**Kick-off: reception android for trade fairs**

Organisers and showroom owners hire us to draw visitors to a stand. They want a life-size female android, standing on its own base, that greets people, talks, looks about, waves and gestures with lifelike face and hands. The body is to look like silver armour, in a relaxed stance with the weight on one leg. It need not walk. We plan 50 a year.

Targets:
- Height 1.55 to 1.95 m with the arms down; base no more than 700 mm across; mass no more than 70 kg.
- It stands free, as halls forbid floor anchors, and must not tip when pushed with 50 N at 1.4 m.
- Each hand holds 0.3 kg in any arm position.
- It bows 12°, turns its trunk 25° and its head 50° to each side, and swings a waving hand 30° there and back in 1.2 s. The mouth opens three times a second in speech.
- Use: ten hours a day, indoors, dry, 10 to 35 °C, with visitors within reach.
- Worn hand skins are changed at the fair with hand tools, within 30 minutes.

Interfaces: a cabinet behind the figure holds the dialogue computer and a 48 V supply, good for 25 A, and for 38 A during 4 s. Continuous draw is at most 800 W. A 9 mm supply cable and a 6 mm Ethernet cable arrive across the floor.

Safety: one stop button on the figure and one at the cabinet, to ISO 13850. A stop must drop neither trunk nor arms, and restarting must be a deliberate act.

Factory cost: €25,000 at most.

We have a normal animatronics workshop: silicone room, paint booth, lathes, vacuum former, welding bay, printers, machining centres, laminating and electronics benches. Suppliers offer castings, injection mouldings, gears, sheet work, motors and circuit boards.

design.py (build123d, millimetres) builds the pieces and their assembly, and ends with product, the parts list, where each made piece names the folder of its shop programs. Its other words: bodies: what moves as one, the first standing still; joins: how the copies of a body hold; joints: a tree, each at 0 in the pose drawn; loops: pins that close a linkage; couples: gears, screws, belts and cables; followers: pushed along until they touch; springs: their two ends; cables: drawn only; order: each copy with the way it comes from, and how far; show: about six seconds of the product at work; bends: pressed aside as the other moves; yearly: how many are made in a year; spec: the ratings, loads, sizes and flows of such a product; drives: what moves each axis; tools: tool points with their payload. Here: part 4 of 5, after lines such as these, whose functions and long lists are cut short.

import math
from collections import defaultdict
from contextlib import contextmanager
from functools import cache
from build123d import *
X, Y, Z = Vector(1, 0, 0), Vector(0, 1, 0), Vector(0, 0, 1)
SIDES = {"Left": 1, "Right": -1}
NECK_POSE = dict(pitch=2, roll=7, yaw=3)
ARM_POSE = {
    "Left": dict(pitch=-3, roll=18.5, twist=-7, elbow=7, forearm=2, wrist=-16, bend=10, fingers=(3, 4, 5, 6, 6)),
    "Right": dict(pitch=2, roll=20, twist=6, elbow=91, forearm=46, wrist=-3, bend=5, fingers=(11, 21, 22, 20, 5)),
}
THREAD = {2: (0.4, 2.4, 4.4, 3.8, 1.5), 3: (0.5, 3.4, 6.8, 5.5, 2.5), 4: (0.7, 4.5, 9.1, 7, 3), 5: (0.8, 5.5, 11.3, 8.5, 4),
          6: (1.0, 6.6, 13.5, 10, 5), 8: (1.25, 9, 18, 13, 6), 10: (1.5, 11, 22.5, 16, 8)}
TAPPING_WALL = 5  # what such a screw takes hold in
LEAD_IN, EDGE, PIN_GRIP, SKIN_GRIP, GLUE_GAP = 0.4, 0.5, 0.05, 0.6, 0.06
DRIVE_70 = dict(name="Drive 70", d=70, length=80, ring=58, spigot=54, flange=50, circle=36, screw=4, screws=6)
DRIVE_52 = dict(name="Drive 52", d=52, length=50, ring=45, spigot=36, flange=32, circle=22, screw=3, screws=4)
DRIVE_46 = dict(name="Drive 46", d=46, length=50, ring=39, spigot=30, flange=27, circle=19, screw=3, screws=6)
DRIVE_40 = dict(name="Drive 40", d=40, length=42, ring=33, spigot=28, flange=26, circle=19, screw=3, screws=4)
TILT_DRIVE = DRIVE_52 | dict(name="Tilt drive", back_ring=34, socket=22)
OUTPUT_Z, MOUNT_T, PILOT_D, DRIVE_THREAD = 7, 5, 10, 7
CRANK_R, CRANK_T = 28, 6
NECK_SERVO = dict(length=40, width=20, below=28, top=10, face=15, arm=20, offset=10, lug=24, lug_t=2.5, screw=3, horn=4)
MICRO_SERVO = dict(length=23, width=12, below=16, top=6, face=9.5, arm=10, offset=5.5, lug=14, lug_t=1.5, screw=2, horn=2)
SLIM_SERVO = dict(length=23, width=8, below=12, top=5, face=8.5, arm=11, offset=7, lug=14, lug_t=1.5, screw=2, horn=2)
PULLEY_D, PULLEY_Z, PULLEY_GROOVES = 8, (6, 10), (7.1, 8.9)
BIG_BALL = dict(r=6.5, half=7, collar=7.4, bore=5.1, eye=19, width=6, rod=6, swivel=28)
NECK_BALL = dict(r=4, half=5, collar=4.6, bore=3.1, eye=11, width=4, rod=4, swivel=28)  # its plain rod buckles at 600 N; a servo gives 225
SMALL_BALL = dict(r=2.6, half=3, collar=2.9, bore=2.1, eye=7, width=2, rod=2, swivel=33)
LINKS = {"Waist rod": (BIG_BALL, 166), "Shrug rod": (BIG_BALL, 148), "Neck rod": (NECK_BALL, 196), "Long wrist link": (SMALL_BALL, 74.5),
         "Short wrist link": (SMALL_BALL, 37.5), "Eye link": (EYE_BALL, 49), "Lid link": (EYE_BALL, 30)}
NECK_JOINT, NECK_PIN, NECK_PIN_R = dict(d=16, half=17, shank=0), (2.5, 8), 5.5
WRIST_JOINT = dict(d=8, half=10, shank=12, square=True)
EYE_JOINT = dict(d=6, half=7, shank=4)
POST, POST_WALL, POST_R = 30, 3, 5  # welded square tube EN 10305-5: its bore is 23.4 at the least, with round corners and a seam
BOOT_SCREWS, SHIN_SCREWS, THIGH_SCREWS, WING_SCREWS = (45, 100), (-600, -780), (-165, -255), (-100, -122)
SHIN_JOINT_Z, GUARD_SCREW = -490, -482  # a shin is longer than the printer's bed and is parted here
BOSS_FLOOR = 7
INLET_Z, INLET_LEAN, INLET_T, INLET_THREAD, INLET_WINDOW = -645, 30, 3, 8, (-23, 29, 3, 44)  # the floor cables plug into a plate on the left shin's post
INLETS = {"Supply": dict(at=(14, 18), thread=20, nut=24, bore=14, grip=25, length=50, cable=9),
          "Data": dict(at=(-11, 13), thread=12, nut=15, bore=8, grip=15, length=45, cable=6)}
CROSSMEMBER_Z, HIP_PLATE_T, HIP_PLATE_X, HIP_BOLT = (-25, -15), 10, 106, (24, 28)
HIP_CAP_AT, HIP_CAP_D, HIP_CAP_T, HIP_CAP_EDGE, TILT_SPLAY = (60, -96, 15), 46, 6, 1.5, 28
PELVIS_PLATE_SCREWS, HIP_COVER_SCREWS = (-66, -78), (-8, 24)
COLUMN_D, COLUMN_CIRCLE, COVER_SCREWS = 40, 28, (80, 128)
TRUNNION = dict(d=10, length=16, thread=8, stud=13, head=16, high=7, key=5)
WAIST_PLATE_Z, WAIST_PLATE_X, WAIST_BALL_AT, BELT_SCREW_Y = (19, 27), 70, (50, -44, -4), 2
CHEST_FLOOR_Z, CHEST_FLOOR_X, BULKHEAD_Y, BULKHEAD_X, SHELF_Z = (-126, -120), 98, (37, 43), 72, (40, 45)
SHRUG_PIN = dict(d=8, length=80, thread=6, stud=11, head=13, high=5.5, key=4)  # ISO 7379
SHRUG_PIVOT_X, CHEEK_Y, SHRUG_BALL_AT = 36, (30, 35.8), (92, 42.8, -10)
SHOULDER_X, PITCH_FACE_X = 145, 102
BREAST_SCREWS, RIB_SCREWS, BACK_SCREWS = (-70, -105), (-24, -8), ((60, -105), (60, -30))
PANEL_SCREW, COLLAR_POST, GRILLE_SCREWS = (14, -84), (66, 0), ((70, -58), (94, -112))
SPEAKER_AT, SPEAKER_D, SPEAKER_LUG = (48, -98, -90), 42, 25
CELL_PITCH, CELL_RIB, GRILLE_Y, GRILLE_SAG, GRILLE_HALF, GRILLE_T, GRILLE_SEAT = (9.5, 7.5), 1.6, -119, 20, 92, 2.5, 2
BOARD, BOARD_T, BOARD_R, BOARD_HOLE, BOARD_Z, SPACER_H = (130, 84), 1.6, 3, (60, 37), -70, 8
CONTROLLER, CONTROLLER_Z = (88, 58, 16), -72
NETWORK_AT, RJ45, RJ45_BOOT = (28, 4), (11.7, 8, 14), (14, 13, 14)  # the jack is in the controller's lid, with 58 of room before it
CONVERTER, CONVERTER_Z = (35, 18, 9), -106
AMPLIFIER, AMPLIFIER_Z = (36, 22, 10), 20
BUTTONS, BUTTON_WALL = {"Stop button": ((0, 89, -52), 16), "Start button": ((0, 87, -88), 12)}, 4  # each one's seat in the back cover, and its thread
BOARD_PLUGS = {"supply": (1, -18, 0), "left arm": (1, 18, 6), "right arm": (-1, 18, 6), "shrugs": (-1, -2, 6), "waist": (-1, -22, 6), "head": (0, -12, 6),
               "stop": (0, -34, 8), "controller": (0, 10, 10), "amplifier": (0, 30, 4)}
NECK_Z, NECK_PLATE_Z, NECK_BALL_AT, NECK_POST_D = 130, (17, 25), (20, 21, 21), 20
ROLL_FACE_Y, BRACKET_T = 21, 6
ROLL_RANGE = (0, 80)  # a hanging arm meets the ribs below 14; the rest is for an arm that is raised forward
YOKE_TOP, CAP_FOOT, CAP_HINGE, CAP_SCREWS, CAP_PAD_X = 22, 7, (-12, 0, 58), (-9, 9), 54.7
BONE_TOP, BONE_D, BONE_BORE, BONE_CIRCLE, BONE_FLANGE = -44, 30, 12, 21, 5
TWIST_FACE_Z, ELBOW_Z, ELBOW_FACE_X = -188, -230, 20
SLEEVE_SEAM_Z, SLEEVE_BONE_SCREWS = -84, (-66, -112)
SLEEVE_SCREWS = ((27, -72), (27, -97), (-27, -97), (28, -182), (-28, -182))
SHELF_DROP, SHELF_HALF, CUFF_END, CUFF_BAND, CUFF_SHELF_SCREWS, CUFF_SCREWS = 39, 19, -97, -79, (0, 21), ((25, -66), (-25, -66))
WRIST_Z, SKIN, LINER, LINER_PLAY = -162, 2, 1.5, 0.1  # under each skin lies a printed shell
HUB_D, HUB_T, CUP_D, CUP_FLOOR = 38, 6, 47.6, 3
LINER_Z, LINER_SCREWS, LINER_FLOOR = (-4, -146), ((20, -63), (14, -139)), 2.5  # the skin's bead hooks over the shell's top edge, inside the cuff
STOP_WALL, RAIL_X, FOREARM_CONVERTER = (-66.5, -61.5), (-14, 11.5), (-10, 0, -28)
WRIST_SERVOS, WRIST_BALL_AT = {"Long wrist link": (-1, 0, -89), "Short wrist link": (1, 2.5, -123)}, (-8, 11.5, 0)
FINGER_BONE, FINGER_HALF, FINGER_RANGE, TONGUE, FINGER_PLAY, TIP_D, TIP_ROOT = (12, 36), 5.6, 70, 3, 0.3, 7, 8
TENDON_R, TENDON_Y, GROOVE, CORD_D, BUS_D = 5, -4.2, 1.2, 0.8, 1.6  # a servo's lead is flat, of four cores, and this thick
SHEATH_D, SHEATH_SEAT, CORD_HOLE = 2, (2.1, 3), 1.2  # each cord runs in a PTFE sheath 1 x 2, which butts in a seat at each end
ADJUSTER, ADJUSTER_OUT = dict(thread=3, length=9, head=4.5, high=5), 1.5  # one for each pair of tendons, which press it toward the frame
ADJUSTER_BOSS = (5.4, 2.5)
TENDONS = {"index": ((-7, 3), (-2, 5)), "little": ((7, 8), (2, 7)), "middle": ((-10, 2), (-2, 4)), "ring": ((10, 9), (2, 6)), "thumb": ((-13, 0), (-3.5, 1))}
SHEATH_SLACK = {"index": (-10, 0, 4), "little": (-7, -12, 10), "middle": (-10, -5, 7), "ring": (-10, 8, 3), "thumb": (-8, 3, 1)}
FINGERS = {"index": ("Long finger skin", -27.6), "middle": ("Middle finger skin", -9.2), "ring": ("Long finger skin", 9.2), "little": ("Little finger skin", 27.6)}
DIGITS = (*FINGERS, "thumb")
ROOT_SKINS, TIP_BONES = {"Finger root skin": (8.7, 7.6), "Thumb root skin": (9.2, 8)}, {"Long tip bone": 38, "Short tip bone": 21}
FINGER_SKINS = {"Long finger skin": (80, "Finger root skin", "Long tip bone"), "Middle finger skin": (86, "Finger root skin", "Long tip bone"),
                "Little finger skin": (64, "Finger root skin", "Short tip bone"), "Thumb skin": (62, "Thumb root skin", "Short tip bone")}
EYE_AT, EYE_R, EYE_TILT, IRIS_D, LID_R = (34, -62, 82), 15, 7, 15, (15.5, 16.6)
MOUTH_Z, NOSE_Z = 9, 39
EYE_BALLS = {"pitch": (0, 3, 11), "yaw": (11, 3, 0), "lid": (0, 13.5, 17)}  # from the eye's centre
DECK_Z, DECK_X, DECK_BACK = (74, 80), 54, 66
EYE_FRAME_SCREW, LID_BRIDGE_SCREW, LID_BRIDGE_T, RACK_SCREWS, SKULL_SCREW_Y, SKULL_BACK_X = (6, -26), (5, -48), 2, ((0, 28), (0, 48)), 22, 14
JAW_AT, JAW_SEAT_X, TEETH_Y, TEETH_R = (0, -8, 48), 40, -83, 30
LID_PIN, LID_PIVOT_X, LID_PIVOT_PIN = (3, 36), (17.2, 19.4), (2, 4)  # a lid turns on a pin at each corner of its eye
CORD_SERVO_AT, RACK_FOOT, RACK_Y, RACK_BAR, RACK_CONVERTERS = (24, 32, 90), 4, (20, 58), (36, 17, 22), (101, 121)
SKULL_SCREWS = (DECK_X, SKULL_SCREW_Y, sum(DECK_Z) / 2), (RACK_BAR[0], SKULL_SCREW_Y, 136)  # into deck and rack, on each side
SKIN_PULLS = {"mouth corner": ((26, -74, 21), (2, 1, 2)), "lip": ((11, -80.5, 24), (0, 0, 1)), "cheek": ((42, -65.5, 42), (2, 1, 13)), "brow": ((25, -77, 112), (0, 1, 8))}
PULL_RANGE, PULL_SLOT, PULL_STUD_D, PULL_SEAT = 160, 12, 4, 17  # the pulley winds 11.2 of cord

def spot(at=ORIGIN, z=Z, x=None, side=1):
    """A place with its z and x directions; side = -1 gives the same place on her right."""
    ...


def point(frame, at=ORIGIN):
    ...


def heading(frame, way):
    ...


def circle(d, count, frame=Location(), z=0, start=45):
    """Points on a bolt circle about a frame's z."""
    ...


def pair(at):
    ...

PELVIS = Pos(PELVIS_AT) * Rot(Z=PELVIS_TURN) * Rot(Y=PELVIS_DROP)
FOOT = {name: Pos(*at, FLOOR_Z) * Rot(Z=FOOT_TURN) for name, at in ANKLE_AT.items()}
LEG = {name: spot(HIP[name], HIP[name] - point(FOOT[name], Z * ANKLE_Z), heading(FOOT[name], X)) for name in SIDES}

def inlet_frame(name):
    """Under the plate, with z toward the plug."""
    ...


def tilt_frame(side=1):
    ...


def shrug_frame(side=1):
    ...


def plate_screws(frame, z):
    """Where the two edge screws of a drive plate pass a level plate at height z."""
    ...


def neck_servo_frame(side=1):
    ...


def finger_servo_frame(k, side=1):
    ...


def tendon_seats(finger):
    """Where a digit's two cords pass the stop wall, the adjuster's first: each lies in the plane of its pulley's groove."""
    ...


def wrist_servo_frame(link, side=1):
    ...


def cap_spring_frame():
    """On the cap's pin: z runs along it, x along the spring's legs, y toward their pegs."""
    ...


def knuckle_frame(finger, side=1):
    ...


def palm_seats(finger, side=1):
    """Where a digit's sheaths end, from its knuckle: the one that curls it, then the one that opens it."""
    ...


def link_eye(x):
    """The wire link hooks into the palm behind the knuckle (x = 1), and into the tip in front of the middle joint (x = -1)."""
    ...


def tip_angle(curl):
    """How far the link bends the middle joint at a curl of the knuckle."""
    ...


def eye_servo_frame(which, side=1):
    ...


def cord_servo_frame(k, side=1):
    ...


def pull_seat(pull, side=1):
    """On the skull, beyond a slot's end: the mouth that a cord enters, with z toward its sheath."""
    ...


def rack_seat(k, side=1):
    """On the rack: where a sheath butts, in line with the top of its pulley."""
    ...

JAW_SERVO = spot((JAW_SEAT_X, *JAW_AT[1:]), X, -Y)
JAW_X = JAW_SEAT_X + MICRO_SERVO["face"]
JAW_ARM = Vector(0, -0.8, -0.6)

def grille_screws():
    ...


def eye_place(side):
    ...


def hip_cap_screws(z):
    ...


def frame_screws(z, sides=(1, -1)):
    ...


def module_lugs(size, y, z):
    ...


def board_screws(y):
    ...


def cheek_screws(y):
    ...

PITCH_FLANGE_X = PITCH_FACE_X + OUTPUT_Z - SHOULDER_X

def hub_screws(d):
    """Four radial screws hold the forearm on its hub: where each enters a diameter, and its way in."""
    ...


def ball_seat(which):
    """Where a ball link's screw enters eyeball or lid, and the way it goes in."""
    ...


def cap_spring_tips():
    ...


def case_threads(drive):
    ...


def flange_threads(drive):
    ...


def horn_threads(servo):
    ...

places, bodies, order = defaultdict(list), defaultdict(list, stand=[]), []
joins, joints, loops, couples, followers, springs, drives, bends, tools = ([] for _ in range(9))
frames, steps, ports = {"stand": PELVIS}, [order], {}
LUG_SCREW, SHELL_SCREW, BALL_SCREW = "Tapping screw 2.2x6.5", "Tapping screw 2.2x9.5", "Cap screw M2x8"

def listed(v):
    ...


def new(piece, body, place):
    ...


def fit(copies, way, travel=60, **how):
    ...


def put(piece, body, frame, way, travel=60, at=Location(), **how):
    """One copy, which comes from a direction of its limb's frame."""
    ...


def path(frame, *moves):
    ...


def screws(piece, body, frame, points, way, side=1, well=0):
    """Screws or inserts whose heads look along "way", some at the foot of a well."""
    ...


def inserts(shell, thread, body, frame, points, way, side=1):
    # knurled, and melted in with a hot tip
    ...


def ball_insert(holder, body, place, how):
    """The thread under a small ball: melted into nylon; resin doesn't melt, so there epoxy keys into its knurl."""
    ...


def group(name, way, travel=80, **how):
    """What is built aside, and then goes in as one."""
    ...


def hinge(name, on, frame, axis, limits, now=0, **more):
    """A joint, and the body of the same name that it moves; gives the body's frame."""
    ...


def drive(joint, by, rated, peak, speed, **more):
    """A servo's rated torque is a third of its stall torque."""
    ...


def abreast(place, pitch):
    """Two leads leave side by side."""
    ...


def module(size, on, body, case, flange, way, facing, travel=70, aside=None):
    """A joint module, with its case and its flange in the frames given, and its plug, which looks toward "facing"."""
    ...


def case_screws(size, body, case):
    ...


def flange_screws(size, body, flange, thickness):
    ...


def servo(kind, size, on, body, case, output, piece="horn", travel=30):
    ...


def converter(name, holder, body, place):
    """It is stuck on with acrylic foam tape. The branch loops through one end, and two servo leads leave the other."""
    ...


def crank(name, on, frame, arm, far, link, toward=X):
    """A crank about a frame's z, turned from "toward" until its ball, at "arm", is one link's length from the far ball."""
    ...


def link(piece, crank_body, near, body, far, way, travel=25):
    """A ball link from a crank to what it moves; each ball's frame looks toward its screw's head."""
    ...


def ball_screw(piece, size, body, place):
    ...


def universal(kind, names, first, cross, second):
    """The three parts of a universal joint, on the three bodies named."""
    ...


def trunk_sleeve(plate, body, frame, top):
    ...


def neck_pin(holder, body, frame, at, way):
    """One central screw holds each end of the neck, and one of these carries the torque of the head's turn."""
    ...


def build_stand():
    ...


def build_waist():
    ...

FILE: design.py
def build_chest(frame):
    body, (low, high), (near_y, far_y) = "waist yaw", CHEST_FLOOR_Z, BULKHEAD_Y
    up = heading(frame, Z)
    neck = frame * Pos(Z=NECK_Z)
    cross = hinge("neck pitch", body, neck, X, (-20, 20), NECK_POSE["pitch"])
    plate = hinge("neck roll", "neck pitch", cross, Y, (-30, 30), NECK_POSE["roll"])
    shrugs, neck_units, neck_balls = {}, [], []
    with group("chest frame", up):
        with group("rear bulkhead", up):
            rear = put("Rear bulkhead", body, frame, Z)
            for name, s in SIDES.items():
                arm_body, case, far = f"{name.lower()} neck crank", frame * neck_servo_frame(s), plate * spot(NECK_BALL_AT, Y, side=s)
                arm, near = crank(arm_body, body, case, (NECK_SERVO["arm"], 0, NECK_SERVO["face"] + NECK_BALL["half"]), far, "Neck rod", Y * s)
                neck_units.append(servo("Neck", NECK_SERVO, body, arm_body, case, arm, travel=45))
                link("Neck rod", arm_body, near, "neck roll", far, heading(frame, -Y))
                ball_screw("Cap screw M3x14", NECK_BALL, arm_body, near)
                neck_balls.append(far)
            converter("neck", rear, body, frame * spot((0, far_y, CONVERTER_Z), Y))
            put("Amplifier", body, frame, Y, 30, spot((0, far_y, AMPLIFIER_Z), Y))
            screws("Cap screw M3x8", body, frame, module_lugs(AMPLIFIER, far_y + 2, AMPLIFIER_Z), Y)
        trunk_sleeve(put("Chest floor", body, frame, -Z, 30), body, frame, high)
        with group("front bulkhead", heading(frame, -Y), 70):
            put("Front bulkhead", body, frame, Z)
            controller = put("Controller", body, frame, Y, 30, spot((0, -near_y, CONTROLLER_Z), Y))
            screws("Cap screw M3x8", body, frame, module_lugs(CONTROLLER, 2 - near_y, CONTROLLER_Z), Y)
        screws("Countersunk screw M4x12", body, frame, frame_screws(low), -Z)
        for name, s in SIDES.items():
            low_name = name.lower()
            pivot = hinge(f"{low_name} shrug", body, frame * Pos(X=s * SHRUG_PIVOT_X), Y * -s, (-2, 10))
            arm_body, case, far = f"{low_name} shrug crank", frame * shrug_frame(s), frame * spot(SHRUG_BALL_AT, Y, side=s)
            arm, near = crank(arm_body, body, case, (CRANK_R, 0, OUTPUT_Z + CRANK_T + BIG_BALL["half"]), far, "Shrug rod")
            with group(f"{name} shrug drive", -up, 40):
                put("Drive plate", body, case, Z)
                drive(f"{low_name} shrug", module(DRIVE_52, body, arm_body, case, arm, -Z, heading(frame, X * -s)), 23, 47, 40, brake=True)
                case_screws(DRIVE_52, body, case)
                put("Crank", arm_body, arm, Z, 20, Pos(Z=OUTPUT_Z))
                flange_screws(DRIVE_52, arm_body, arm, CRANK_T)
            screws("Countersunk screw M4x12", body, frame, plate_screws(shrug_frame(s), high), Z)
            shrugs[name] = arm_body, near, far
    flange_screws(DRIVE_70, body, frame * Pos(Z=low - OUTPUT_Z), high - low)
    jack = places["Controller"][0] * Pos(*NETWORK_AT, CONTROLLER[2])
    joins.append([put("Network plug", body, jack, Z, 20), controller, "press"])  # it latches in its jack
    ports["network"] = body, [jack * Pos(Z=RJ45_BOOT[2])]
    fit([new("Board spacer", body, frame * spot(at, -Y)) for at in board_screws(-far_y)], heading(frame, -Y), 20)
    put("Power board", body, frame, -Y, 40, spot((0, -far_y - SPACER_H, BOARD_Z), -Y))
    screws("Cap screw M3x14", body, frame, board_screws(-far_y - SPACER_H - BOARD_T), -Y)

    for name, s in SIDES.items():
        carriage, shoulder = f"{name.lower()} shrug", frame * Pos(X=s * SHOULDER_X)
        pitched = hinge(f"{name.lower()} shoulder pitch", carriage, shoulder, -X, (-30, 120), ARM_POSE[name]["pitch"])
        case = spot((PITCH_FACE_X - SHOULDER_X, 0, 0), X, Z, s)
        with group(f"{name} carriage", heading(frame, X * s), 120):
            put("Drive plate", carriage, shoulder * case, Z)
            unit = module(DRIVE_52, carriage, f"{name.lower()} shoulder pitch", shoulder * case, pitched * case, -Z, -up)
            drive(f"{name.lower()} shoulder pitch", unit, 12, 24, 90, brake=True)
            case_screws(DRIVE_52, carriage, shoulder * case)
            for t in (1, -1):
                side = frame * Location(Plane((s * SHRUG_PIVOT_X, t * CHEEK_Y[0], 0), x_dir=X * s, z_dir=Z * s * t))
                cheek = put("Shoulder cheek", carriage, side, Y, 20)
                screws("Countersunk screw M4x12", carriage, side, cheek_screws(CHEEK_Y[1] - CHEEK_Y[0]), Y)
                joins.append([put("Shrug bush", carriage, side, Y, 15, spot(Y * (CHEEK_Y[1] - CHEEK_Y[0]), Y)), cheek, "press"])
        put("Shrug pin", body, frame, Y, 95, spot((SHRUG_PIVOT_X, far_y, 0), Y, side=s))
        put("Jam nut M6", body, frame, -Y, 10, spot((SHRUG_PIVOT_X, -far_y, 0), -Y, side=s))
        arm_body, near, far = shrugs[name]
        link("Shrug rod", arm_body, near, carriage, far, heading(frame, Y))
        ball_screw("Cap screw M5x20", BIG_BALL, arm_body, near)
        ball_screw("Cap screw M5x20", BIG_BALL, carriage, far)
        drive_frames[name] = pitched

    head_frame, rise = hinge("neck yaw", "neck roll", plate, Z, (-60, 60), NECK_POSE["yaw"]), Pos(Z=DECK_Z[0] - OUTPUT_Z)
    with group("neck", None, path=path(frame, Y * -2, Z * 130)):  # built from the joint outward, so that each screw has a straight way
        fit(hubs := universal("Neck", (body, "neck pitch", "neck roll"), neck * spot(z=-Z), cross, plate * spot(x=Y)), up, 20)
        neck_pin(hubs[2], "neck roll", plate, (0, NECK_PIN_R, NECK_JOINT["half"]), Z)
        put("Neck plate", "neck roll", plate, Z)
        screws("Countersunk screw M5x14", "neck roll", plate, [Z * NECK_PLATE_Z[1]], Z)
        drive("neck yaw", module(DRIVE_40, "neck roll", "neck yaw", plate * rise, head_frame * rise, Z, heading(plate, Y)), 2, 5, 120)
        screws("Cap screw M3x14", "neck roll", plate, circle(DRIVE_40["ring"], 4, z=NECK_PLATE_Z[0]), -Z)
        neck_pin(hubs[0], body, neck, (NECK_PIN_R, 0, -NECK_JOINT["half"]), -Z)
        neck_pin(put("Neck post", body, frame, -Z, 20), body, frame, (NECK_PIN_R, 0, SHELF_Z[1]), -Z)
        put("Neck shelf", body, frame, -Z, 20)
        screws("Cap screw M5x80", body, frame, [Z * SHELF_Z[0]], -Z)
    screws("Countersunk screw M4x12", body, frame, frame_screws(SHELF_Z[1]), Z)
    for far in neck_balls:
        ball_screw("Cap screw M3x16", NECK_BALL, "neck roll", far)
    # both servos share both tilts, on 20 horns at 21 and 20 from the joint: 1.45 and 1.95 times a servo's torque at the least
    drive("neck pitch", neck_units[0], 2.1, 6.3, 80, **{"with": "neck roll"})
    drive("neck roll", neck_units[1], 2.9, 8.7, 80, **{"with": "neck pitch"})
    return head_frame

def build_arm(name, s):
    side, pose, pitched = name.lower(), ARM_POSE[name], drive_frames[name]
    yoke, upper, twist, elbow, fore = (f"{side} {joint}" for joint in ("shoulder pitch", "shoulder roll", "arm twist", "elbow", "forearm twist"))
    rolled = hinge(upper, yoke, pitched, Y * -s, ROLL_RANGE, pose["roll"])
    twisted = hinge(twist, upper, rolled * Pos(Z=ELBOW_Z), Z, (-70, 70), pose["twist"])
    bent = hinge(elbow, twist, twisted, -X, (0, 120), pose["elbow"])
    wrist_drive = Pos(Z=-SHELF_DROP - DRIVE_40["length"]) * Rot(X=180)
    forearm = hinge(fore, elbow, bent * Pos(Z=-SHELF_DROP - DRIVE_40["length"] - OUTPUT_Z), Z * -s, (-80, 80), pose["forearm"])
    turn = Rot(Z=0 if s > 0 else 180)

    put("Shoulder yoke", yoke, pitched, X * s, 30, Rot(Y=0 if s > 0 else 180))
    flange_screws(DRIVE_52, yoke, pitched * spot(X * (PITCH_FACE_X - SHOULDER_X), X, Z, s), BRACKET_T)
    case = spot(Y * ROLL_FACE_Y, Y)
    drive(upper, module(DRIVE_52, yoke, upper, pitched * case, rolled * case, -Z, heading(pitched, X * -s), aside=heading(pitched, Z)), 12, 24, 90, brake=True)
    case_screws(DRIVE_52, yoke, pitched * case)
    with group(f"{name} upper arm", heading(rolled, Y), 15):
        put("Arm bone", upper, rolled, Z)
        case = Pos(Z=TWIST_FACE_Z - ELBOW_Z) * Rot(X=180)
        drive(twist, module(DRIVE_46, upper, twist, rolled * Pos(Z=ELBOW_Z) * case, twisted * case, Z, heading(rolled, X * -s), 20), 5, 11, 120, brake=True)
        screws("Cap screw M3x10", upper, rolled, circle(DRIVE_46["ring"], 4, z=TWIST_FACE_Z + DRIVE_46["length"] + BONE_FLANGE), Z)
        put("Shoulder link", upper, rolled, Z, 20)
        screws("Countersunk screw M4x12", upper, rolled, circle(BONE_CIRCLE, 4, z=BONE_TOP + BRACKET_T), Z)
    flange_screws(DRIVE_52, upper, rolled * spot(Y * ROLL_FACE_Y, Y), BRACKET_T)
    put("Elbow bracket", twist, twisted, -Z, 20, turn)
    flange_screws(DRIVE_46, twist, twisted * case, BRACKET_T)
    case = turn * spot(X * ELBOW_FACE_X, X)
    drive(elbow, module(DRIVE_46, twist, elbow, twisted * case, bent * case, -Z, heading(twisted, Z)), 5, 11, 120, brake=True)
    case_screws(DRIVE_46, twist, twisted * case)
    with group(f"{name} elbow", heading(bent, X * s), 15):
        put("Forearm bracket", elbow, bent, Z, at=turn)
        drive(fore, module(DRIVE_40, elbow, fore, bent * wrist_drive, forearm * Pos(Z=OUTPUT_Z) * Rot(X=180), Z, heading(bent, -Y), 20), 2, 5, 150)
        screws("Countersunk screw M3x12", elbow, bent, circle(DRIVE_40["ring"], 4, z=BRACKET_T - SHELF_DROP), Z)
    flange_screws(DRIVE_46, elbow, bent * case, MOUNT_T)
    build_hand(name, s, forearm)

    put(f"{name} cuff rear", elbow, bent, Y, 40)
    screws("Cap screw M3x10", elbow, bent, [(x, SHELF_HALF + 4, BRACKET_T / 2 - SHELF_DROP) for x in CUFF_SHELF_SCREWS], Y, s)
    put(f"{name} cuff front", elbow, bent, -Y, 40)
    screws(SHELL_SCREW, elbow, bent, [(x, -3, z) for x, z in CUFF_SCREWS], -Y, s)
    rear = put(f"{name} sleeve rear", upper, rolled, Y, 50)
    screws("Cap screw M3x12", upper, rolled, [(0, BONE_D / 2 + 4, z) for z in SLEEVE_BONE_SCREWS], Y)
    sleeve = put(f"{name} sleeve front", upper, rolled, -Y, 50)
    screws(SHELL_SCREW, upper, rolled, [(x, -3, z) for x, z in SLEEVE_SCREWS], -Y, s)
    bracket = put("Cap bracket", yoke, pitched, Z, 30, turn)
    screws("Cap screw M3x12", yoke, pitched, [(PITCH_FLANGE_X + BRACKET_T / 2, y, YOKE_TOP + CAP_FOOT) for y in CAP_SCREWS], Z, s)
    pivot = pitched * Pos(s * CAP_HINGE[0], *CAP_HINGE[1:])
    hinge(f"{side} cap", yoke, pivot, Y * -s, (-14, 50))
    coil = pitched * turn * cap_spring_frame()
    spring = put("Cap spring", yoke, coil, Z, 20)
    springs.append({"copy": spring, **{end: [on, listed(point(coil, tip))] for end, on, tip in zip(("from", "to"), (yoke, f"{side} cap"), cap_spring_tips())}})
    cap = put(f"{name} shoulder cap", f"{side} cap", pitched, Vector(s, 0, 1), 50)
    joins.append([put("Cap pin", yoke, pivot, -Y, 70, spot(Y * -14, Y)), bracket, "press"])
    followers.append({"joint": f"{side} cap", "between": [cap, sleeve, rear], "toward": -1})  # the spring keeps it on the sleeve when the arm is overhead


def build_forearm(name, s, forearm, palm_frame):
    """Gives its frame, its finger and wrist servos, and the ends of the wrist links."""
    side = name.lower()
    fore = f"{side} forearm twist"
    put("Forearm hub", fore, forearm, -Z, 20)
    flange_screws(DRIVE_40, fore, forearm * Pos(Z=OUTPUT_Z) * Rot(X=180), HUB_T)
    pulleys, units, links = {}, [], []
    with group(f"{name} forearm", heading(forearm, -Z), 20):
        spine = put(f"{name} forearm frame", fore, forearm, Z)
        for k, finger in enumerate(TENDONS):
            case = forearm * finger_servo_frame(k, s)
            pulleys[finger] = servo("Tendon", SLIM_SERVO, fore, f"{side} {finger} pulley", case, hinge(f"{side} {finger} pulley", fore, case, Z, None), "pulley")
        for piece, (t, *_) in WRIST_SERVOS.items():
            body, case = f"{side} {piece.split()[0].lower()} wrist crank", forearm * wrist_servo_frame(piece, s)
            far = palm_frame * spot((WRIST_BALL_AT[0], t * WRIST_BALL_AT[1], WRIST_BALL_AT[2]), Y * t, side=s)
            arm, near = crank(body, fore, case, (MICRO_SERVO["arm"], 0, MICRO_SERVO["face"] + SMALL_BALL["half"]), far, piece, Y * s * t)
            units.append(servo("Micro", MICRO_SERVO, fore, body, case, arm))
            links.append((piece, body, near, far))
        fit([new("Tendon adjuster", fore, forearm * spot(tendon_seats(finger)[0] - Z * ADJUSTER_OUT, -Z, side=s)) for finger in TENDONS], heading(forearm, -Z), 6)
        converter(f"{side} hand", spine, fore, forearm * spot(FOREARM_CONVERTER, -X, Z, s))
        ports[f"{side} hand converter in"] = fore, [forearm * spot(Vector(FOREARM_CONVERTER) + Vector(-CONVERTER[2], CONVERTER[1], 0) / 2, Vector(0, 1, 2), side=s)]
    for at, way in hub_screws(CUP_D - 2 * LEAD_IN):
        screws("Countersunk screw M3x10", fore, forearm, [at], -way)
    return spine, pulleys, units, links


def build_finger(side, s, finger, back, palm_frame, curl):
    """Link and tip go on first, then the channel over both; gives the two bones."""
    hand, root, tip, link_body = f"{side} wrist bend", f"{side} {finger}", f"{side} {finger} tip", f"{side} {finger} link"
    knuckle = palm_frame * knuckle_frame(finger, s)
    curled = hinge(root, hand, knuckle, Y, (0, FINGER_RANGE), curl)
    bent = hinge(tip, root, curled * Pos(Z=-FINGER_BONE[1]), Y, None, tip_angle(curl))
    run = point(knuckle.inverse() * bent, link_eye(-1)) - link_eye(1)
    staple = hinge(link_body, hand, knuckle * Pos(link_eye(1)), Y, None, math.degrees(math.atan2(-run.X, -run.Z)))
    loops.append({"between": [link_body, tip], "at": listed(point(bent, link_eye(-1))), "axis": listed(heading(bent, Y))})
    put("Finger link", link_body, staple, Y, 4)
    end = put(FINGER_SKINS[digit_skin(finger)][2], tip, bent, -Y, 4)
    bone = put("Finger bone", root, curled, -X, path=path(curled, X * -6, (-9, 0, -3)))
    for body, frame, holder in ((hand, knuckle, back), (tip, bent, end)):
        joins.append([put("Knuckle pin", body, frame, Y * (-s if finger == "thumb" else 1), 11, spot(Y * -5, Y)), holder, "press"])
    return bone, end


def digit_skin(finger):
    return "Thumb skin" if finger == "thumb" else FINGERS[finger][0]


def build_hand(name, s, forearm):
    side, pose = name.lower(), ARM_POSE[name]
    fore, flex, hand = f"{side} forearm twist", f"{side} wrist flexion", f"{side} wrist bend"
    wrist = forearm * Pos(Z=WRIST_Z)
    cross = hinge(flex, fore, wrist, Y * s, (-35, 35), pose["wrist"])
    palm_frame = hinge(hand, flex, cross, X, (-10, 30), pose["bend"])
    spine, pulleys, units, links = build_forearm(name, s, forearm, palm_frame)
    fit(unit := universal("Wrist", (fore, flex, hand), wrist * spot(x=Y), cross, palm_frame * spot(z=-Z)), heading(forearm, -Z), 15)
    curls, bones = dict(zip(DIGITS, pose["fingers"])), {}
    with group(f"{name} hand", heading(palm_frame, -Z), 15):
        back = put(f"{name} palm", hand, palm_frame, Z)
        joins.append([put("Wrist spacer", hand, palm_frame, Y, 25, spot((WRIST_BALL_AT[0], 0, WRIST_BALL_AT[2]), Y, side=s)), back, "glue"])
        for finger in (*list(FINGERS)[::s], "thumb"):  # each is pinned from the side that is still free
            bones[finger] = build_finger(side, s, finger, back, palm_frame, curls[finger])
            couples.append({"follows": f"{side} {finger} pulley", "drive": f"{side} {finger}", "ratio": -s * 2 * TENDON_R / PULLEY_D, "cable": True})
            drive(f"{side} {finger}", pulleys[finger], 0.18, 0.55, 150)
    joins.extend([[unit[0], spine, "glue"], [unit[2], back, "glue"]])
    for piece, body, near, far in links:
        link(piece, body, near, hand, far, heading(near, Z))
        ball_screw(BALL_SCREW, SMALL_BALL, body, near)
        ball_screw("Cap screw M2x10", SMALL_BALL, hand, far)
    # both servos share both bends, on 10 horns at 8 and 11.5 from the joint: 1.2 and 2.2 times a servo's torque at the least
    drive(flex, units[0], 0.4, 1.2, 150, **{"with": hand})
    drive(hand, units[1], 0.72, 2.2, 150, **{"with": flex})
    for half in (forearm, forearm * Rot(Z=180)):
        put("Forearm shell", fore, half, Y, 40)
        screws(LUG_SCREW, fore, half, [(0, y + LINER_FLOOR, z) for y, z in LINER_SCREWS], Y)
    # the skins are stretched over the hand and grip their frames
    joins.append([stocking := put("Forearm skin", fore, forearm, -Z, 340), spine, "press"])
    joins.append([glove := put(f"{name} palm skin", hand, palm_frame, -Z, 170), back, "press"])
    bends.extend([[stocking, glove], *([glove, f"{piece}-{len(places[piece])}"] for piece in WRIST_SERVOS)])
    for finger, (bone, end) in bones.items():
        root, tip = f"{side} {finger}", f"{side} {finger} tip"
        joins.append([put(FINGER_SKINS[digit_skin(finger)][1], root, frames[root], -Z, 90), bone, "press"])
        joins.append([put(digit_skin(finger), tip, frames[tip], -Z, 45), end, "press"])
    tools.append({"on": back, "at": listed(point(palm_frame, (-s * 15, 0, -60))), "payload_kg": 0.3})


EYE_RATINGS = {"yaw": (0.12, 0.36, 300), "pitch": (0.08, 0.24, 300), "lid": (0.21, 0.64, 300)}  # where each link has its least lever


def build_head(frame):
    body, (low, high) = "neck yaw", DECK_Z
    up = heading(frame, Z)
    put("Head deck", body, frame, Z, 20)
    flange_screws(DRIVE_40, body, frame * Pos(Z=low - OUTPUT_Z), high - low)
    jaw = hinge("jaw", body, frame * Pos(JAW_AT), X, (0, 10)) * Pos(-Vector(JAW_AT))
    horn = jaw * spot(JAW_SERVO.position, X, JAW_ARM)
    with group("jaw hanger", heading(frame, Y), 90):
        hanger = put("Jaw hanger", body, frame, Z)
        inserts(hanger, 3, body, frame, [(*at, low) for at in RACK_SCREWS], Z)
        drive("jaw", servo("Micro", MICRO_SERVO, body, "jaw", frame * JAW_SERVO, horn), 0.33, 1, 150)
    with group("cord rack", up):
        rack = put("Cord rack", body, frame, Z)
        for name, z in zip(("eye", "skin"), RACK_CONVERTERS):
            converter(name, rack, body, frame * spot((0, RACK_Y[1], z), Y))
        for name, s in SIDES.items():
            inserts(rack, 3, body, frame, [SKULL_SCREWS[1]], X, s)
            for k, pull in enumerate(SKIN_PULLS):
                joint, case = f"{name.lower()} {pull} pull", frame * cord_servo_frame(k, s)
                drive(joint, servo("Tendon", SLIM_SERVO, body, joint, case, hinge(joint, body, case, -Z * s, (0, PULL_RANGE)), "pulley"), 0.15, 0.45, 300)
    screws("Cap screw M3x16", body, frame, [(*at, high + RACK_FOOT) for at in RACK_SCREWS], Z)
    with group("jaw", heading(frame, Vector(0, -1, -0.3))):
        chin = put("Jaw", "jaw", jaw, Z)
        joins.append([put("Teeth", "jaw", jaw, Z, 20, Pos(Z=MOUTH_Z - 8)), chin, "glue"])
    screws("Cap screw M2x6", "jaw", horn, [at + Z * 4 for at, _ in horn_threads(MICRO_SERVO)], Z)
    joins.append([put("Jaw pin", body, frame, -X, 20, spot((-JAW_X - 4, *JAW_AT[1:]), X)), hanger, "press"])

    lids = {}
    with group("eyes", up):
        carrier = put("Eye frame", body, frame, Z)
        for name, s in SIDES.items():
            side, centre = name.lower(), frame * Pos(s * EYE_AT[0], *EYE_AT[1:])
            hinge(f"{side} eye pitch", body, centre, X, (-40, 40))
            hinge(f"{side} eye yaw", f"{side} eye pitch", centre, Z, (-30, 30))
            hinge(f"{side} eyelid", body, centre, X, (0, 45))
            fit(unit := universal("Eye", (body, f"{side} eye pitch", f"{side} eye yaw"), centre * spot(z=Y), centre * spot(z=Y), centre * spot(z=-Y, x=Z)), heading(frame, -Y), 15)
            eye = put(f"{name} eyeball", f"{side} eye yaw", centre, -Y, 20)
            joins.extend([[unit[0], carrier, "glue"], [unit[2], eye, "glue"], [put("Iris", f"{side} eye yaw", centre, -Y, 10), eye, "glue"]])
            for which, joint, moved, piece in (("yaw", "eye yaw", "eye yaw", "Eye link"), ("pitch", "eye pitch", "eye yaw", "Eye link"), ("lid", "eyelid", "eyelid", "Lid link")):
                arm_body, case = f"{side} {joint} crank", frame * eye_servo_frame(which, s)
                far = centre * spot(EYE_BALLS[which], -ball_seat(which)[1], side=s)
                arm, near = crank(arm_body, body, case, (SLIM_SERVO["arm"], 0, SLIM_SERVO["face"] + SMALL_BALL["half"]), far, piece, Y * s)
                drive(f"{side} {joint}", servo("Slim", SLIM_SERVO, body, arm_body, case, arm), *EYE_RATINGS[which])
                ends = piece, arm_body, near, f"{side} {moved}", far
                if which == "lid":
                    lids[name] = centre, ends
                else:
                    ball_insert(eye, f"{side} {moved}", far, "glue")
                    eye_link(*ends)
        with group("lids", heading(frame, Vector(0, -0.25, 1)), 30):
            bridge = put("Lid bridge", body, frame, Z)
            joins.append([put("Lid pin", body, frame, X, 40, spot((-LID_PIN[1] / 2, *EYE_AT[1:]), X)), bridge, "press"])
            for name, s in SIDES.items():
                centre, (*_, lid, far) = lids[name]
                ball_insert(put(f"{name} eyelid", lid, centre, X * s, 15), lid, far, "glue")
        screws(LUG_SCREW, body, frame, pair((*LID_BRIDGE_SCREW, high + TAPPING_WALL + LID_BRIDGE_T)), Z)
        for (centre, ends), s in zip(lids.values(), SIDES.values()):
            joins.append([put("Lid pivot pin", body, centre, X * s, 6, spot(X * LID_PIVOT_X[1], -X, side=s)), carrier, "press"])
            eye_link(*ends)
    screws("Cap screw M3x10", body, frame, pair((*EYE_FRAME_SCREW, high + TAPPING_WALL)), Z)

    middle = (low + high) / 2
    with group("skull front", heading(frame, -Y), 130):
        skull = put("Skull front", body, frame, Z)
        joins.append([put("Teeth", body, frame, -Z, 20, Pos(Z=MOUTH_Z + 5) * Rot(Y=180)), skull, "glue"])
    for s in (1, -1):
        screws("Cap screw M3x8", body, frame, [Vector(at) + X * 2 for at in SKULL_SCREWS], X, s, well=22)
    put("Skull rear", body, frame, Y, 70)
    screws("Cap screw M3x10", body, frame, pair((SKULL_BACK_X, DECK_BACK + 4, middle)), Y)
    face = put("Face skin", body, frame, -Y, 130)
    joins.append([face, skull, "press"])  # it is buttoned through the skull by its headed studs
    joins.extend([put("Lashes", body, frame, -Y, 20, eye_place(s)), skull, "glue"] for s in (1, -1))
    bends.append([face, chin])
    return skull


def eye_link(piece, arm_body, near, body, far):
    link(piece, arm_body, near, body, far, heading(near, Z), 12)
    ball_screw(BALL_SCREW, SMALL_BALL, arm_body, near)
    ball_screw(BALL_SCREW, SMALL_BALL, body, far)


def dress_legs():
    def halves(front, rear, frame, heights):
        with group(f"{front} {len(places[front])}", heading(frame, -Y), 120):
            inserts(put(front, "stand", frame, Z), 4, "stand", frame, [(0, -POST / 2, z) for z in heights], Y)
        put(rear, "stand", frame, Y, 90)
        screws("Cap screw M4x45", "stand", frame, [(0, POST / 2 + BOSS_FLOOR, z) for z in heights], Y)

    for name, s in SIDES.items():
        leg = LEG[name]
        halves("Boot front", "Boot heel", FOOT[name], BOOT_SCREWS)
        halves(f"{name} shin front", f"{name} calf", leg, SHIN_SCREWS)
        halves(f"{name} shin guard", f"{name} calf top", leg, [GUARD_SCREW])
        with group(f"{name} liner", None, path=path(leg, (-4 * s, 0, -8), (-24 * s, 0, -14), Y * -150)):
            inserts(put(f"{name} hip liner", "stand", leg, Z), 4, "stand", leg, [(-POST / 2, 0, z) for z in WING_SCREWS], X, s)
        put(f"{name} hip wing", "stand", leg, X * s, 90)
        screws("Cap screw M4x45", "stand", leg, [(POST / 2 + BOSS_FLOOR, 0, z) for z in WING_SCREWS], X, s, well=46)
        halves(f"{name} thigh front", f"{name} thigh rear", leg, THIGH_SCREWS)
    for name in INLETS:  # each latches in its socket
        joins.append([put(f"{name} plug", "stand", LEG["Left"] * inlet_frame(name), Z, 70), f"{name} socket-1", "press"])


def dress_waist():
    for name, s in SIDES.items():
        put(f"{name} hip cover", "stand", PELVIS, Z, travel=40)
        screws("Cap screw M4x12", "stand", PELVIS, [(HIP_PLATE_X, y, CROSSMEMBER_Z[1] + 4) for y in HIP_COVER_SCREWS], Z, s, well=112)
    with group("waist cover", heading(PELVIS, Vector(0, -1, 0)), 70):
        inserts(put("Waist front cover", "stand", PELVIS, Z), 4, "stand", PELVIS, [(0, -COLUMN_D / 2, z) for z in COVER_SCREWS], Y)
    put("Waist rear cover", "stand", PELVIS, Y, 120)
    screws("Cap screw M4x55", "stand", PELVIS, [(0, COLUMN_D / 2 + BOSS_FLOOR, z) for z in COVER_SCREWS], Y)
    with group("pelvis plate", heading(PELVIS, -Y), 90):
        inserts(put("Pelvis plate", "stand", PELVIS, Z), 4, "stand", PELVIS, [(0, y, CROSSMEMBER_Z[1]) for y in PELVIS_PLATE_SCREWS], -Z)
    screws("Countersunk screw M4x16", "stand", PELVIS, [(0, y, CROSSMEMBER_Z[0]) for y in PELVIS_PLATE_SCREWS], -Z)
    for s in (1, -1):
        cap = PELVIS * tilt_frame(s) * Pos(Z=-DRIVE_52["length"]) * Rot(X=180)
        put("Hip cap", "stand", cap, Z, 30)
        screws("Countersunk screw M3x12", "stand", cap, hip_cap_screws(HIP_CAP_T), Z)
    waist = frames["waist roll"]
    put("Belt plate", "waist roll", waist, -Y, 120)
    for s in (1, -1):
        screws("Cap screw M3x12", "waist roll", waist, [(WAIST_PLATE_X + 6, BELT_SCREW_Y, sum(WAIST_PLATE_Z) / 2)], X, s)


def dress_chest(frame):
    body, (low, high) = "waist yaw", CHEST_FLOOR_Z
    with group("speakers", heading(frame, -Y)):
        put("Speaker baffle", body, frame, Z)
        for at in pair(SPEAKER_AT):
            put("Speaker", body, frame, -Y, 30, spot(at, -Y, Z))
            screws(LUG_SCREW, body, frame * spot(at, -Y, Z), pair((SPEAKER_LUG, 0, 2)), Z)
    with group("under panel", heading(frame, -Y)):
        inserts(put("Under panel", body, frame, Z), 3, body, frame, pair((*PANEL_SCREW, low)), Z)
    screws("Cap screw M3x16", body, frame, pair((*PANEL_SCREW, high + 4)), Z)
    neck = put("Neck skin", body, frame, Z, 220)
    for name, s in SIDES.items():
        joins.append([neck, put(f"{name} collar plate", body, frame, Z, 50), "press"])
        screws("Cap screw M3x10", body, frame, [(*COLLAR_POST, SHELF_Z[1] + 5)], Z, s)
        put(f"{name} rib panel", body, frame, X * s, 30)
        screws("Cap screw M3x10", body, frame, [(CHEST_FLOOR_X + 4, y, (low + high) / 2) for y in RIB_SCREWS], X, s)
    with group("breastplate", heading(frame, -Y), 110):
        put("Breastplate", body, frame, Z)
        put("Grille", body, frame, Y, path=path(frame, Y * 36, Z * -130))
        screws(LUG_SCREW, body, frame, [at + Y * GRILLE_SEAT for at in grille_screws()], Y)
    for s in (1, -1):
        screws("Cap screw M3x10", body, frame, [(BULKHEAD_X + 4, -sum(BULKHEAD_Y) / 2, z) for z in BREAST_SCREWS], X, s)
    with group("back cover", heading(frame, Y), 70):
        put("Back cover", body, frame, Z)
        for button, (at, _) in BUTTONS.items():
            put(button, body, frame, Y, 40, spot(at, Y))
            put(f"{button} nut", body, frame, -Y, 40, spot(Vector(at) - Y * BUTTON_WALL, -Y))
    screws("Cap screw M4x10", body, frame, [p for x, z in BACK_SCREWS for p in pair((x, BULKHEAD_Y[1] + 4, z))], Y)


drive_frames = {}
build_stand()
chest_frame = build_waist()
head_frame = build_chest(chest_frame)
dress_waist()
dress_legs()
dress_chest(chest_frame)
for arm in SIDES.items():
    build_arm(*arm)
joins.append([build_head(head_frame), put("Wig", "neck yaw", head_frame, Z, 240), "glue"])  # hook-and-loop strips, so that it lifts off for service


# ======================================================================== cables

# The harness: (from, to, diameter) and its way, in the frames of the limbs that carry it; {} stands for left and right.
# A lead is tied to its limb at the last point before a joint and the first after it; the ties are left out
# Between them it hangs in a "free" loop, which is longer than any pose of the joint asks.
# The floor cables and the loops at shoulder, elbow and forearm are in view
HARNESS = {
    ("cabinet supply", "supply plug", 9): [
        ("floor", (-460, 296, 5), (-276, 272, 5), (-130, 248, 18), (0, 218, 27), (97, 185, 66), (175, 165, 160), (240, 132, 245))],
    ("cabinet data", "data plug", 6): [
        ("floor", (-460, 312, 3), (-276, 282, 3), (-130, 260, 9), (10, 230, 28), (108, 199, 63), (171, 164, 177), (222, 118, 260))],
    # between the two sleeves each has 366, in a bow behind the column; the waist's three axes together ask 345
    ("supply socket", "board supply", 9): [
        ("left leg", (13, 21, -588), (12, 22, -482), (7, 22, -380), (13, 22, -255), (11, 30, -160), (-22, 25, -91)), ("stand", (48, 21, -20)),
        ("free stand", (48, 20, 25), (6, 28, 106), (53, 14, 167)), ("free waist roll", (65, 19, 50)),
        ("waist yaw", (48, 21, -122), (70, 16, -93), (96, -17, -88), (89, -45, -88))],
    ("data socket", "network", 6): [
        ("left leg", (-11, 19, -589), (-11, 22, -482), (-7, 21, -380), (-11, 22, -255), (-14, 20, -162), (-38, 23, -86)), ("stand", (47, 29, -20)),
        ("free stand", (57, 25, 19), (4, 39, 103), (46, 30, 172)), ("free waist roll", (59, 29, 55)), ("waist yaw", (48, 29, -122), (36, 22, -91))],
    ("board shrugs", "right shrug crank", 5): [("waist yaw", (-90, -61, -84), (-87, -68, -115), (-59, -60, -138))],
    ("right shrug crank", "left shrug crank", 5): [("waist yaw", (-42, -62, -184), (0, -65, -181), (42, -62, -184))],
    # waist yaw: 141 free, 91 asked; waist tilts: 147 free, 127 asked
    ("board waist", "waist yaw", 5): [
        ("waist yaw", (-87, -73, -105), (-68, -88, -127), (-16, -74, -136)), ("free waist yaw", (-4, -81, -151)),
        ("free waist roll", (8, -86, 70), (-33, -66, 42))],
    ("waist yaw", "left waist crank", 5): [
        ("waist roll", (28, -49, 31)), ("free waist roll", (29, -66, 16)), ("free stand", (-15, -68, 165), (-17, -67, 135)),
        ("stand", (6, -65, 112), (51, -55, 92), (68, -53, 59))],
    ("left waist crank", "right waist crank", 5): [("stand", (0, -85, 43))],
    # shrug: 78 free, 63 asked; shoulder pitch: 145 free in the armpit, 120 asked; roll: 169 free, 138 asked; arm twist: 141 free, 70 asked
    ("board {} arm", "{} shoulder pitch", 5): [("free waist yaw", (81, -52, -45), (83, -39, -34), (62, -19, -29))],
    ("{} shoulder pitch", "{} shoulder roll", 5): [
        ("{} shrug", (30, 28, -42)), ("free {} shrug", (47, 19, -72), (64, -9, -76)), ("free {} shoulder pitch", (-32, -24, -47))],
    ("{} shoulder roll", "{} arm twist", 5): [
        ("free {} shoulder pitch", (-32, -36, 27), (-35, -61, 18), (-28, -57, -21)), ("free {} shoulder roll", (-25, -28, -44)),
        ("{} shoulder roll", (-16, -16, -68), (-4, -23, -110), (-19, -25, -137))],
    ("{} arm twist", "{} elbow", 5): [
        ("{} shoulder roll", (-21, 23, -151), (1, 27, -184)), ("free {} shoulder roll", (15, 35, -205)),
        ("free {} arm twist", (2, 58, 7), (-22, 57, 6), (-31, 33, 21))],
    # elbow: 173 free, 87 asked; forearm twist: 138 free, in a loop that rolls round the module inside the cuff, 123 asked
    ("left elbow", "left forearm twist", 5): [("free left arm twist", (-27, -47, 26), (-39, -77, 2)), ("free left elbow", (-43, -58, -35), (-29, -30, -45))],
    ("right elbow", "right forearm twist", 5): [("free right arm twist", (28, -25, 21), (58, -53, 4)), ("free right elbow", (68, -17, -79), (44, -33, -70))],
    ("left forearm twist", "left hand converter in", 3): [
        ("free left elbow", (25, -13, -50), (24, 14, -55), (-4, 26, -48), (-18, 13, -55), (-19, 11, -69), (-17, 14, -79)),
        ("left forearm twist", (-15, 15, 1), (-15, 14, -14))],
    ("right forearm twist", "right hand converter in", 3): [
        ("free right elbow", (-24, -12, -49), (-23, 13, -51), (2, 26, -45), (20, 18, -53), (18, 16, -68), (4, 22, -79)),
        ("right forearm twist", (15, 15, 1), (15, 14, -12))],
    ("{} hand converter out", "{} thumb pulley", BUS_D): [("{} forearm twist", (-19, -4, -55), (-20, 5, -58))],
    ("{} hand converter out", "{} long wrist crank", BUS_D): [("{} forearm twist", (-16, 5, -60), (-16, 13, -72), (-4, 21, -68), (2, 15, -68))],
    ("{} long wrist crank", "{} short wrist crank", BUS_D): [
        ("{} forearm twist", (-6, 13, -67), (-16, 12, -75), (-16, 3, -88), (-15, -7.5, -100), (-4, -9, -101.5))],
    # neck tilts: 130 free, 114 asked; neck yaw: 124 free, 107 asked
    ("board head", "neck converter in", 4): [
        ("waist yaw", (-11, -46, -12), (-8, -16, -17), (-8, 19, -50), (-5, 43, -66), (5, 61, -72), (29, 76, -81), (38, 61, -97))],
    ("neck converter in", "neck yaw", 4): [
        ("waist yaw", (38, 62, -112), (34, 82, -96), (18, 74, -60), (17, 56, -30), (11, 37, -12), (1, 22, 16), (2, 18, 56)),
        ("free waist yaw", (4, 17, 69), (17, 11, 99)), ("free neck roll", (30, 9, -3), (31, 14, 22), (23, 21, 31))],
    ("neck yaw", "eye converter in", 4): [
        ("free neck roll", (-32, 33, 35)), ("free neck yaw", (-25, 55, 45), (8, 61, 49)), ("neck yaw", (38, 59, 70), (36, 61, 89))],
    ("eye converter in", "skin converter in", 3): [("neck yaw", (34, 62, 105), (40, 61, 115), (34, 61, 125))],
    ("neck converter out", "left neck crank", 3): [("waist yaw", (-31, 65, -114), (2, 77, -115), (31, 65, -98))],
    ("neck converter out", "right neck crank", 3): [("waist yaw", (-32, 54, -96))],
    ("skin converter out", "left brow pull", BUS_D): [("neck yaw", (-26, 61, 135), (-11, 56, 140), (-1, 46, 131), (4, 33, 123))],
    ("skin converter out", "right brow pull", BUS_D): [("neck yaw", (-27, 62, 120), (-26, 59, 133), (-8, 48, 133), (-2, 34, 125))],
    ("eye converter out", "left eyelid crank", BUS_D): [("neck yaw", (-38, 60, 89), (-15, 60, 84), (-3, 53, 92), (3, 26, 109), (12, 4, 116))],
    ("eye converter out", "right eyelid crank", BUS_D): [("neck yaw", (-30, 63, 111), (-28, 60, 136), (-10, 43, 139), (-8, 20, 128), (-13, 3, 118))],
    ("{} eyelid crank", "{} eye pitch crank", BUS_D): [("neck yaw", (11, 2, 112), (2, 28, 101))],
    ("{} eye pitch crank", "{} eye yaw crank", BUS_D): [("neck yaw", (13, 16, 110), (15, 16, 122), (24, 13, 123), (31, 12, 104), (34, 12, 83), (36, 17, 67))],
    ("left eye yaw crank", "jaw", BUS_D): [("neck yaw", (31, 18, 61), (29, 19, 53))],
    ("board controller", "controller", 4): [("waist yaw", (6, -47, -14), (0, -31, -19))],
    ("board amplifier", "amplifier", 3): [("waist yaw", (22, -53, -13), (10, -37, -8), (7, -6, -15), (9, 35, -17), (5, 48, -3))],
    ("amplifier", "left speaker", 2.5): [("waist yaw", (-4, 46, -7), (-3, 28, -16), (-1, -10, -8), (4, -46, 1), (22, -71, -14), (50, -82, -58))],
    ("left speaker", "right speaker", 2.5): [("waist yaw", (36, -85, -67), (0, -86, -64), (-36, -85, -67))],
    ("board stop", "stop button", 4): [("waist yaw", (-28, -55, -13), (-11, -39, 0), (-12, -3, -20), (-6, 34, -47))],
    ("stop button", "start button", 3): [("waist yaw", (3, 50, -60), (4, 53, -81))],
}
SKIN_SHEATHS = {"mouth corner": [(39, 5, 91), (54, -16, 66), (46, -49, 42)], "lip": [(41, 4, 101), (57, -13, 71), (36, -46, 54), (15, -67, 48)],
                "cheek": [(43, 3, 111), (58, -14, 84), (50, -43, 62)], "brow": [(33, -10, 128), (28, -55, 135)]}
cables = []
frames.update({"floor": Location(), "left leg": LEG["Left"]})


def add_ports(chest):
    body, near = "waist yaw", BULKHEAD_Y[0]
    level = -BULKHEAD_Y[1] - SPACER_H - BOARD_T - 4
    for name, (edge, along, _) in BOARD_PLUGS.items():
        at = (edge * BOARD[0] / 2, level, BOARD_Z + along) if edge else (along, level, BOARD_Z + BOARD[1] / 2)
        ports[f"board {name}"] = body, [chest * spot(at, X * edge if edge else Z)]
    ports["controller"] = body, [chest * spot((0, CONTROLLER[2] / 2 - near, CONTROLLER_Z + CONTROLLER[1] / 2 - 4))]
    ports["amplifier"] = body, abreast(chest * spot((0, BULKHEAD_Y[1] + AMPLIFIER[2] / 2, AMPLIFIER_Z - AMPLIFIER[1] / 2 + 4), -Z), 7)
    for (button, (at, _)), deep in zip(BUTTONS.items(), (26, 18)):
        ports[button.lower()] = body, abreast(chest * spot(Vector(at) - Y * deep, -Y), 7)
    for name, s in SIDES.items():
        ports[f"{name.lower()} speaker"] = body, abreast(chest * spot(Vector(SPEAKER_AT) + Vector(0, 14, 11), Z, side=s), 4)
    for (name, size), y in zip(INLETS.items(), (318, 330)):
        seat = LEG["Left"] * inlet_frame(name)
        ports[f"{name.lower()} socket"], ports[f"{name.lower()} plug"] = ("stand", [seat * spot(Z * -INLET_THREAD, -Z)]), ("stand", [seat * Pos(Z=size["length"])])
        ports[f"cabinet {name.lower()}"] = "stand", [spot((-650, y, size["cable"] / 2), X)]


def cable(d, start, way, end, finish="black rubber"):
    """From port to port through (body, point). Of a port's outlets it takes the nearest."""
    (first, out), (last, into) = ((body, min(outlets, key=lambda place: (place.position - stop[1]).length)) for (body, outlets), stop in ((start, way[0]), (end, way[-1])))
    stops = [(first, out.position), *way, (last, into.position)]
    runs = [(q - p).normalized() for (_, p), (_, q) in zip(stops, stops[1:])]
    ways = [heading(out, Z), *(u + v for u, v in zip(runs, runs[1:])), -heading(into, Z)]
    cables.append({"d": d, "finish": finish, "through": [[body, listed(at), listed(way.normalized())] for (body, at), way in zip(stops, ways)]})


def along(limb, points, side=1):
    limb = limb.removeprefix("free ")
    return [(limb if limb in bodies else "stand", point(frames[limb], (side * x, y, z))) for x, y, z in points]


def lay_harness():
    for (start, end, d), way in HARNESS.items():
        for name, s in SIDES.items() if "{}" in start + end else [("", 1)]:
            named = lambda text: text.format(name.lower())
            cable(d, ports[named(start)], [stop for limb, *points in way for stop in along(named(limb), points, s)], ports[named(end)])


def lay_jumpers(names):
    """Short loops of the servo bus between neighbours in a stack, at one end of them and the other in turn."""
    for k, (a, b) in enumerate(zip(names, names[1:])):
        (body, near), (_, far) = ports[a], ports[b]
        here, there = (max(outlets, key=lambda place: place.position.dot(heading(frames[body], Y * (-1) ** k))) for outlets in (near, far))
        cable(BUS_D, (body, [here]), [(body, (here.position + there.position) / 2 + heading(here, Z * 5))], (body, [there]))


def lay_skin_cords(side, s):
    """Each runs from its pulley through a sheath, from the rack to the skull, and on to its stud."""
    body, head_frame = "neck yaw", frames["neck yaw"]
    for k, (pull, (stud, way)) in enumerate(SKIN_PULLS.items()):
        butt, seat = head_frame * rack_seat(k, s), head_frame * pull_seat(pull, s) * Pos(Z=2)
        sheath = along(body, SKIN_SHEATHS[pull], s)
        cable(SHEATH_D, (body, [butt]), sheath, (body, [seat]), "white plastic")
        pulley = butt * Pos(Z=rack_seat(k).position.Y - cord_servo_frame(k).position.Y)
        stops = [(body, butt.position), *sheath, (body, seat.position), (body, point(seat, Z * -2.5))]
        cable(CORD_D, (f"{side} {pull} pull", [pulley]), stops, (body, [head_frame * spot(stud, way, side=s)]), "white plastic")

def lay_tendons(side, s):
    """Two cords for each finger: one curls it, the other opens it. Their sheaths bow round the wrist, so that the wrist doesn't work them."""
    fore, hand = f"{side} forearm twist", f"{side} wrist bend"
    for k, finger in enumerate(TENDONS):
        axis, root = finger_servo_frame(k).position, knuckle_frame(finger)
        for out, seat, (_, lane) in zip((1, -1), tendon_seats(finger), TENDONS[finger]):
            w = out * math.copysign(1, axis.Y)  # 1 for the cord that opens
            butt = seat + Z * (SHEATH_SEAT[1] - (ADJUSTER_OUT + ADJUSTER["high"]) * (out > 0))
            y, rank, way = 2.3 * (lane - 4.5), 5 - lane if axis.Y < 0 else lane - 6, math.copysign(1, axis.Y)
            turn, r = math.radians(44 + 11 * rank), 10.4 + 0.6 * rank
            bow = Vector(r * math.cos(turn), way * r * math.sin(turn))
            end = palm_seats(finger, s)[w > 0]
            run, entry, slack = [butt - Z * 8, (13.2, y, -108), Vector(12.8 - 0.015 * y * y, y, -138)], point(root, end + Z * 4), Vector(SHEATH_SLACK[finger])
            if finger == "thumb":
                run.append((run[-1] + bow + Z * WRIST_Z) / 2 + slack)
                lead = [bow - Z, point(root, end + Z * 12) + Y * 3]
            else:
                lead = [bow + Z * 3, inside := bow - Z * 24, (inside + entry) / 2 + slack]
            sheath = along(fore, run, s) + along(hand, [*lead, entry], s)
            first, last = frames[fore] * spot(butt, -Z, side=s), frames[hand] * spot(point(root, end), heading(root, Z), side=s)
            cable(SHEATH_D, (fore, [first]), sheath, (hand, [last]), "white plastic")
            pulley = f"{side} {finger} pulley", [frames[fore] * spot((seat.X, axis.Y + w * PULLEY_D / 2, axis.Z), -Z, side=s)]
            drum = f"{side} {finger}", [frames[hand] * knuckle_frame(finger, s) * spot((w * TENDON_R, TENDON_Y, 0), Z)]
            mouth = along(fore, [(seat.X, seat.Y, STOP_WALL[1] + ADJUSTER_BOSS[1] * (out > 0))], s)
            cable(CORD_D, pulley, [*mouth, (fore, first.position), *sheath, (hand, last.position), (hand, point(last, Z * -3))], drum, "white plastic")


add_ports(chest_frame)
lay_harness()
for arm, sign in SIDES.items():
    lay_jumpers([f"{arm.lower()} {finger} pulley" for finger in TENDONS])
    lay_jumpers([f"{arm.lower()} {pull} pull" for pull in SKIN_PULLS])
    lay_tendons(arm.lower(), sign)
    lay_skin_cords(arm.lower(), sign)


# ======================================================================== pieces

SILVER, LIGHT, BLACK, ANODISED, FLESH = "#96999f metallic paint", "#cfd1d6 paint", "#17181b plastic", "#1d1e21 anodised aluminium", "#e3b698 rubber"
ALUMINIUM, STEEL = "aluminium 6061-T6", "mild steel S235"


def both(*names):
    return [f"{side} {name}" for name in names for side in SIDES]


MADE = [
    (STEEL, "#3a3b3d paint", ["Base plate"]),
    (STEEL, "black paint", ["Foot plate", "Ankle stub", "Inlet plate", "Hip plate", "Crossmember", *both("shin post", "thigh post")]),
    ("steel C45", "blackened steel", ["Waist column", "Waist cross"]),
    (ALUMINIUM, ANODISED, ["Knee block", "Drive plate", "Crank", "Waist fork", "Waist plate", "Chest floor", "Front bulkhead",
                           "Rear bulkhead", "Shoulder cheek", "Neck shelf", "Neck post", "Neck plate", "Head deck", "Shoulder yoke", "Shoulder link", "Arm bone",
                           "Elbow bracket", "Forearm bracket", "Forearm hub"]),
    (ALUMINIUM, "aluminium", ["Knee plate", "Hip cap", "Pivot ring"]),
    ("PA12", SILVER, ["Boot front", "Boot heel", "Breastplate", "Under panel", "Back cover",
                      *both("shin guard", "shin front", "calf top", "calf", "thigh front", "thigh rear", "hip wing", "rib panel", "sleeve front", "sleeve rear", "cuff front", "cuff rear")]),
    ("PA12", LIGHT, ["Pelvis plate", "Belt plate", *both("collar plate", "shoulder cap")]),
    ("PA12", BLACK, ["Waist front cover", "Waist rear cover", "Grille", "Speaker baffle", "Cap bracket", *both("hip liner", "hip cover")]),
    ("PA12", "#d9d6cf plastic", ["Eye frame", "Lid bridge", "Jaw hanger", "Jaw", "Cord rack", "Skull front", "Skull rear", "Forearm shell", *both("forearm frame")]),
    ("PA12", "#e3b698 plastic", ["Finger bone", *TIP_BONES, *both("palm")]),
    ("stainless steel 304", "steel", ["Finger link"]),
    ("resin", "white plastic", ["Teeth", *both("eyeball")]),
    ("resin", "#b98a70 plastic", both("eyelid")),
    ("resin", "#2b1c17 plastic", ["Iris"]),
    ("silicone", FLESH, ["Face skin", "Neck skin", "Forearm skin", *both("palm skin"), *ROOT_SKINS, *FINGER_SKINS]),
    ("FR4", "green plastic", ["Power board"]),
]
pieces = {name: {"folder": name.lower().replace(" ", "_"), "material": material, "finish": finish} for material, finish, names in MADE for name in names}
for name, piece in pieces.items():
    if piece["finish"] == SILVER and not name.startswith("Boot"):  # dyed black, and painted outside only; the boots are painted all over
        piece["inside"] = BLACK


def threads(spans, d, male=False):
    return [{"male": male, "d": d, "pitch": THREAD[d][0], "from": listed(a), "to": listed(b)} for a, b in spans]


def fine_thread(d, pitch, length, male):
    return [{"male": male, "d": d, "pitch": pitch, "from": [0, 0, 0], "to": [0, 0, length]}]


def bought(piece, name, material, finish, grams, **more):
    pieces[piece] = {"bought": name, "material": material, "finish": finish, "grams": grams, **more}


BRAKED, SHORTED = "with a power-off spring brake for its rated torque", "whose driver shorts the windings when unpowered"
for size, name, grams in ((DRIVE_70, f"100:1, 48 V 100 W, {BRAKED}", 1150), (TILT_DRIVE, f"100:1, 48 V 50 W, {BRAKED}", 500), (DRIVE_52, f"100:1, 48 V 50 W, {BRAKED}", 500),
                          (DRIVE_46, f"50:1, 48 V 30 W, {BRAKED}", 350), (DRIVE_40, f"50:1, 48 V 15 W, {SHORTED}", 190)):
    name = f"planetary joint actuator {size['d']} mm with encoder and RS-485 driver, {name}"
    bought(f"{size['name']} case", name, "aluminium", ANODISED if size is TILT_DRIVE else "aluminium", round(0.8 * grams), threads=threads(case_threads(size), size["screw"]))
    bought(f"{size['name']} flange", name, "steel", "steel", round(0.2 * grams), threads=threads(flange_threads(size), size["screw"]))
for kind, size, name, grams in (("Neck", NECK_SERVO, "RS-485 servo 40 x 20, 7.4 V, 4.5 N m stall, with horn", 72), ("Micro", MICRO_SERVO, "RS-485 servo 23 x 12, 7.4 V, 1.0 N m stall, with horn", 22),
                                ("Slim", SLIM_SERVO, "RS-485 servo 23 x 8, 7.4 V, 0.45 N m stall, with horn", 9), ("Tendon", SLIM_SERVO, "RS-485 servo 23 x 8, 7.4 V, 0.45 N m stall, with cord pulley", 9)):
    bought(f"{kind} servo case", name, "aluminium", "black plastic", grams - 1)
    if kind == "Tendon":
        bought("Tendon servo pulley", name, "aluminium", "aluminium", 1)
    else:
        centre, arm = horn_threads(size)
        bought(f"{kind} servo horn", name, "aluminium", "aluminium", 1, threads=threads([centre], 2) + threads([arm], size["screw"]))
for piece, (size, length) in LINKS.items():
    name = f"ball link with two rod ends, bore {int(size['bore'])}, {length} between centres"
    bought(piece, name, "steel", "black paint", round(length * size["rod"] ** 2 / 160 + size["eye"] ** 2 * size["width"] / 150, 1))
    bought(f"{piece} ball", name, "steel", "steel", round(size["r"] ** 3 / 45, 1))
for kind, size in (("Neck", NECK_JOINT), ("Wrist", WRIST_JOINT), ("Eye", EYE_JOINT)):
    name, end = f"universal joint {size['d']} x {2 * size['half']}" + " with square shanks" * size.get("square", 0), Z * size["half"]
    bought(f"{kind} joint hub", name, "steel", "steel", round(size["d"] ** 3 / 300, 1), **({} if size["shank"] else {"threads": threads([(end, end - Z * 7.5)], 5)}))
    bought(f"{kind} joint cross", name, "steel", "steel", round(size["d"] ** 3 / 1200, 1))
bought("Waist bush", "flanged PTFE-lined bush 10 x 12 x 9", "bronze", "bronze", 3)
bought("Shrug bush", "flanged wrapped bronze bush 8 x 10 x 5.5", "bronze", "bronze", 2)
for piece, size, finish, grams in (("Shrug pin", SHRUG_PIN, "blackened steel", 38), ("Trunnion", TRUNNION, "steel", 24)):
    stud = Z * -size["length"], Z * -(size["length"] + size["stud"])
    bought(piece, f"shoulder screw ISO 7379 {size['d']} x {size['length']}", "steel", finish, grams, threads=threads([stud], size["thread"], True))
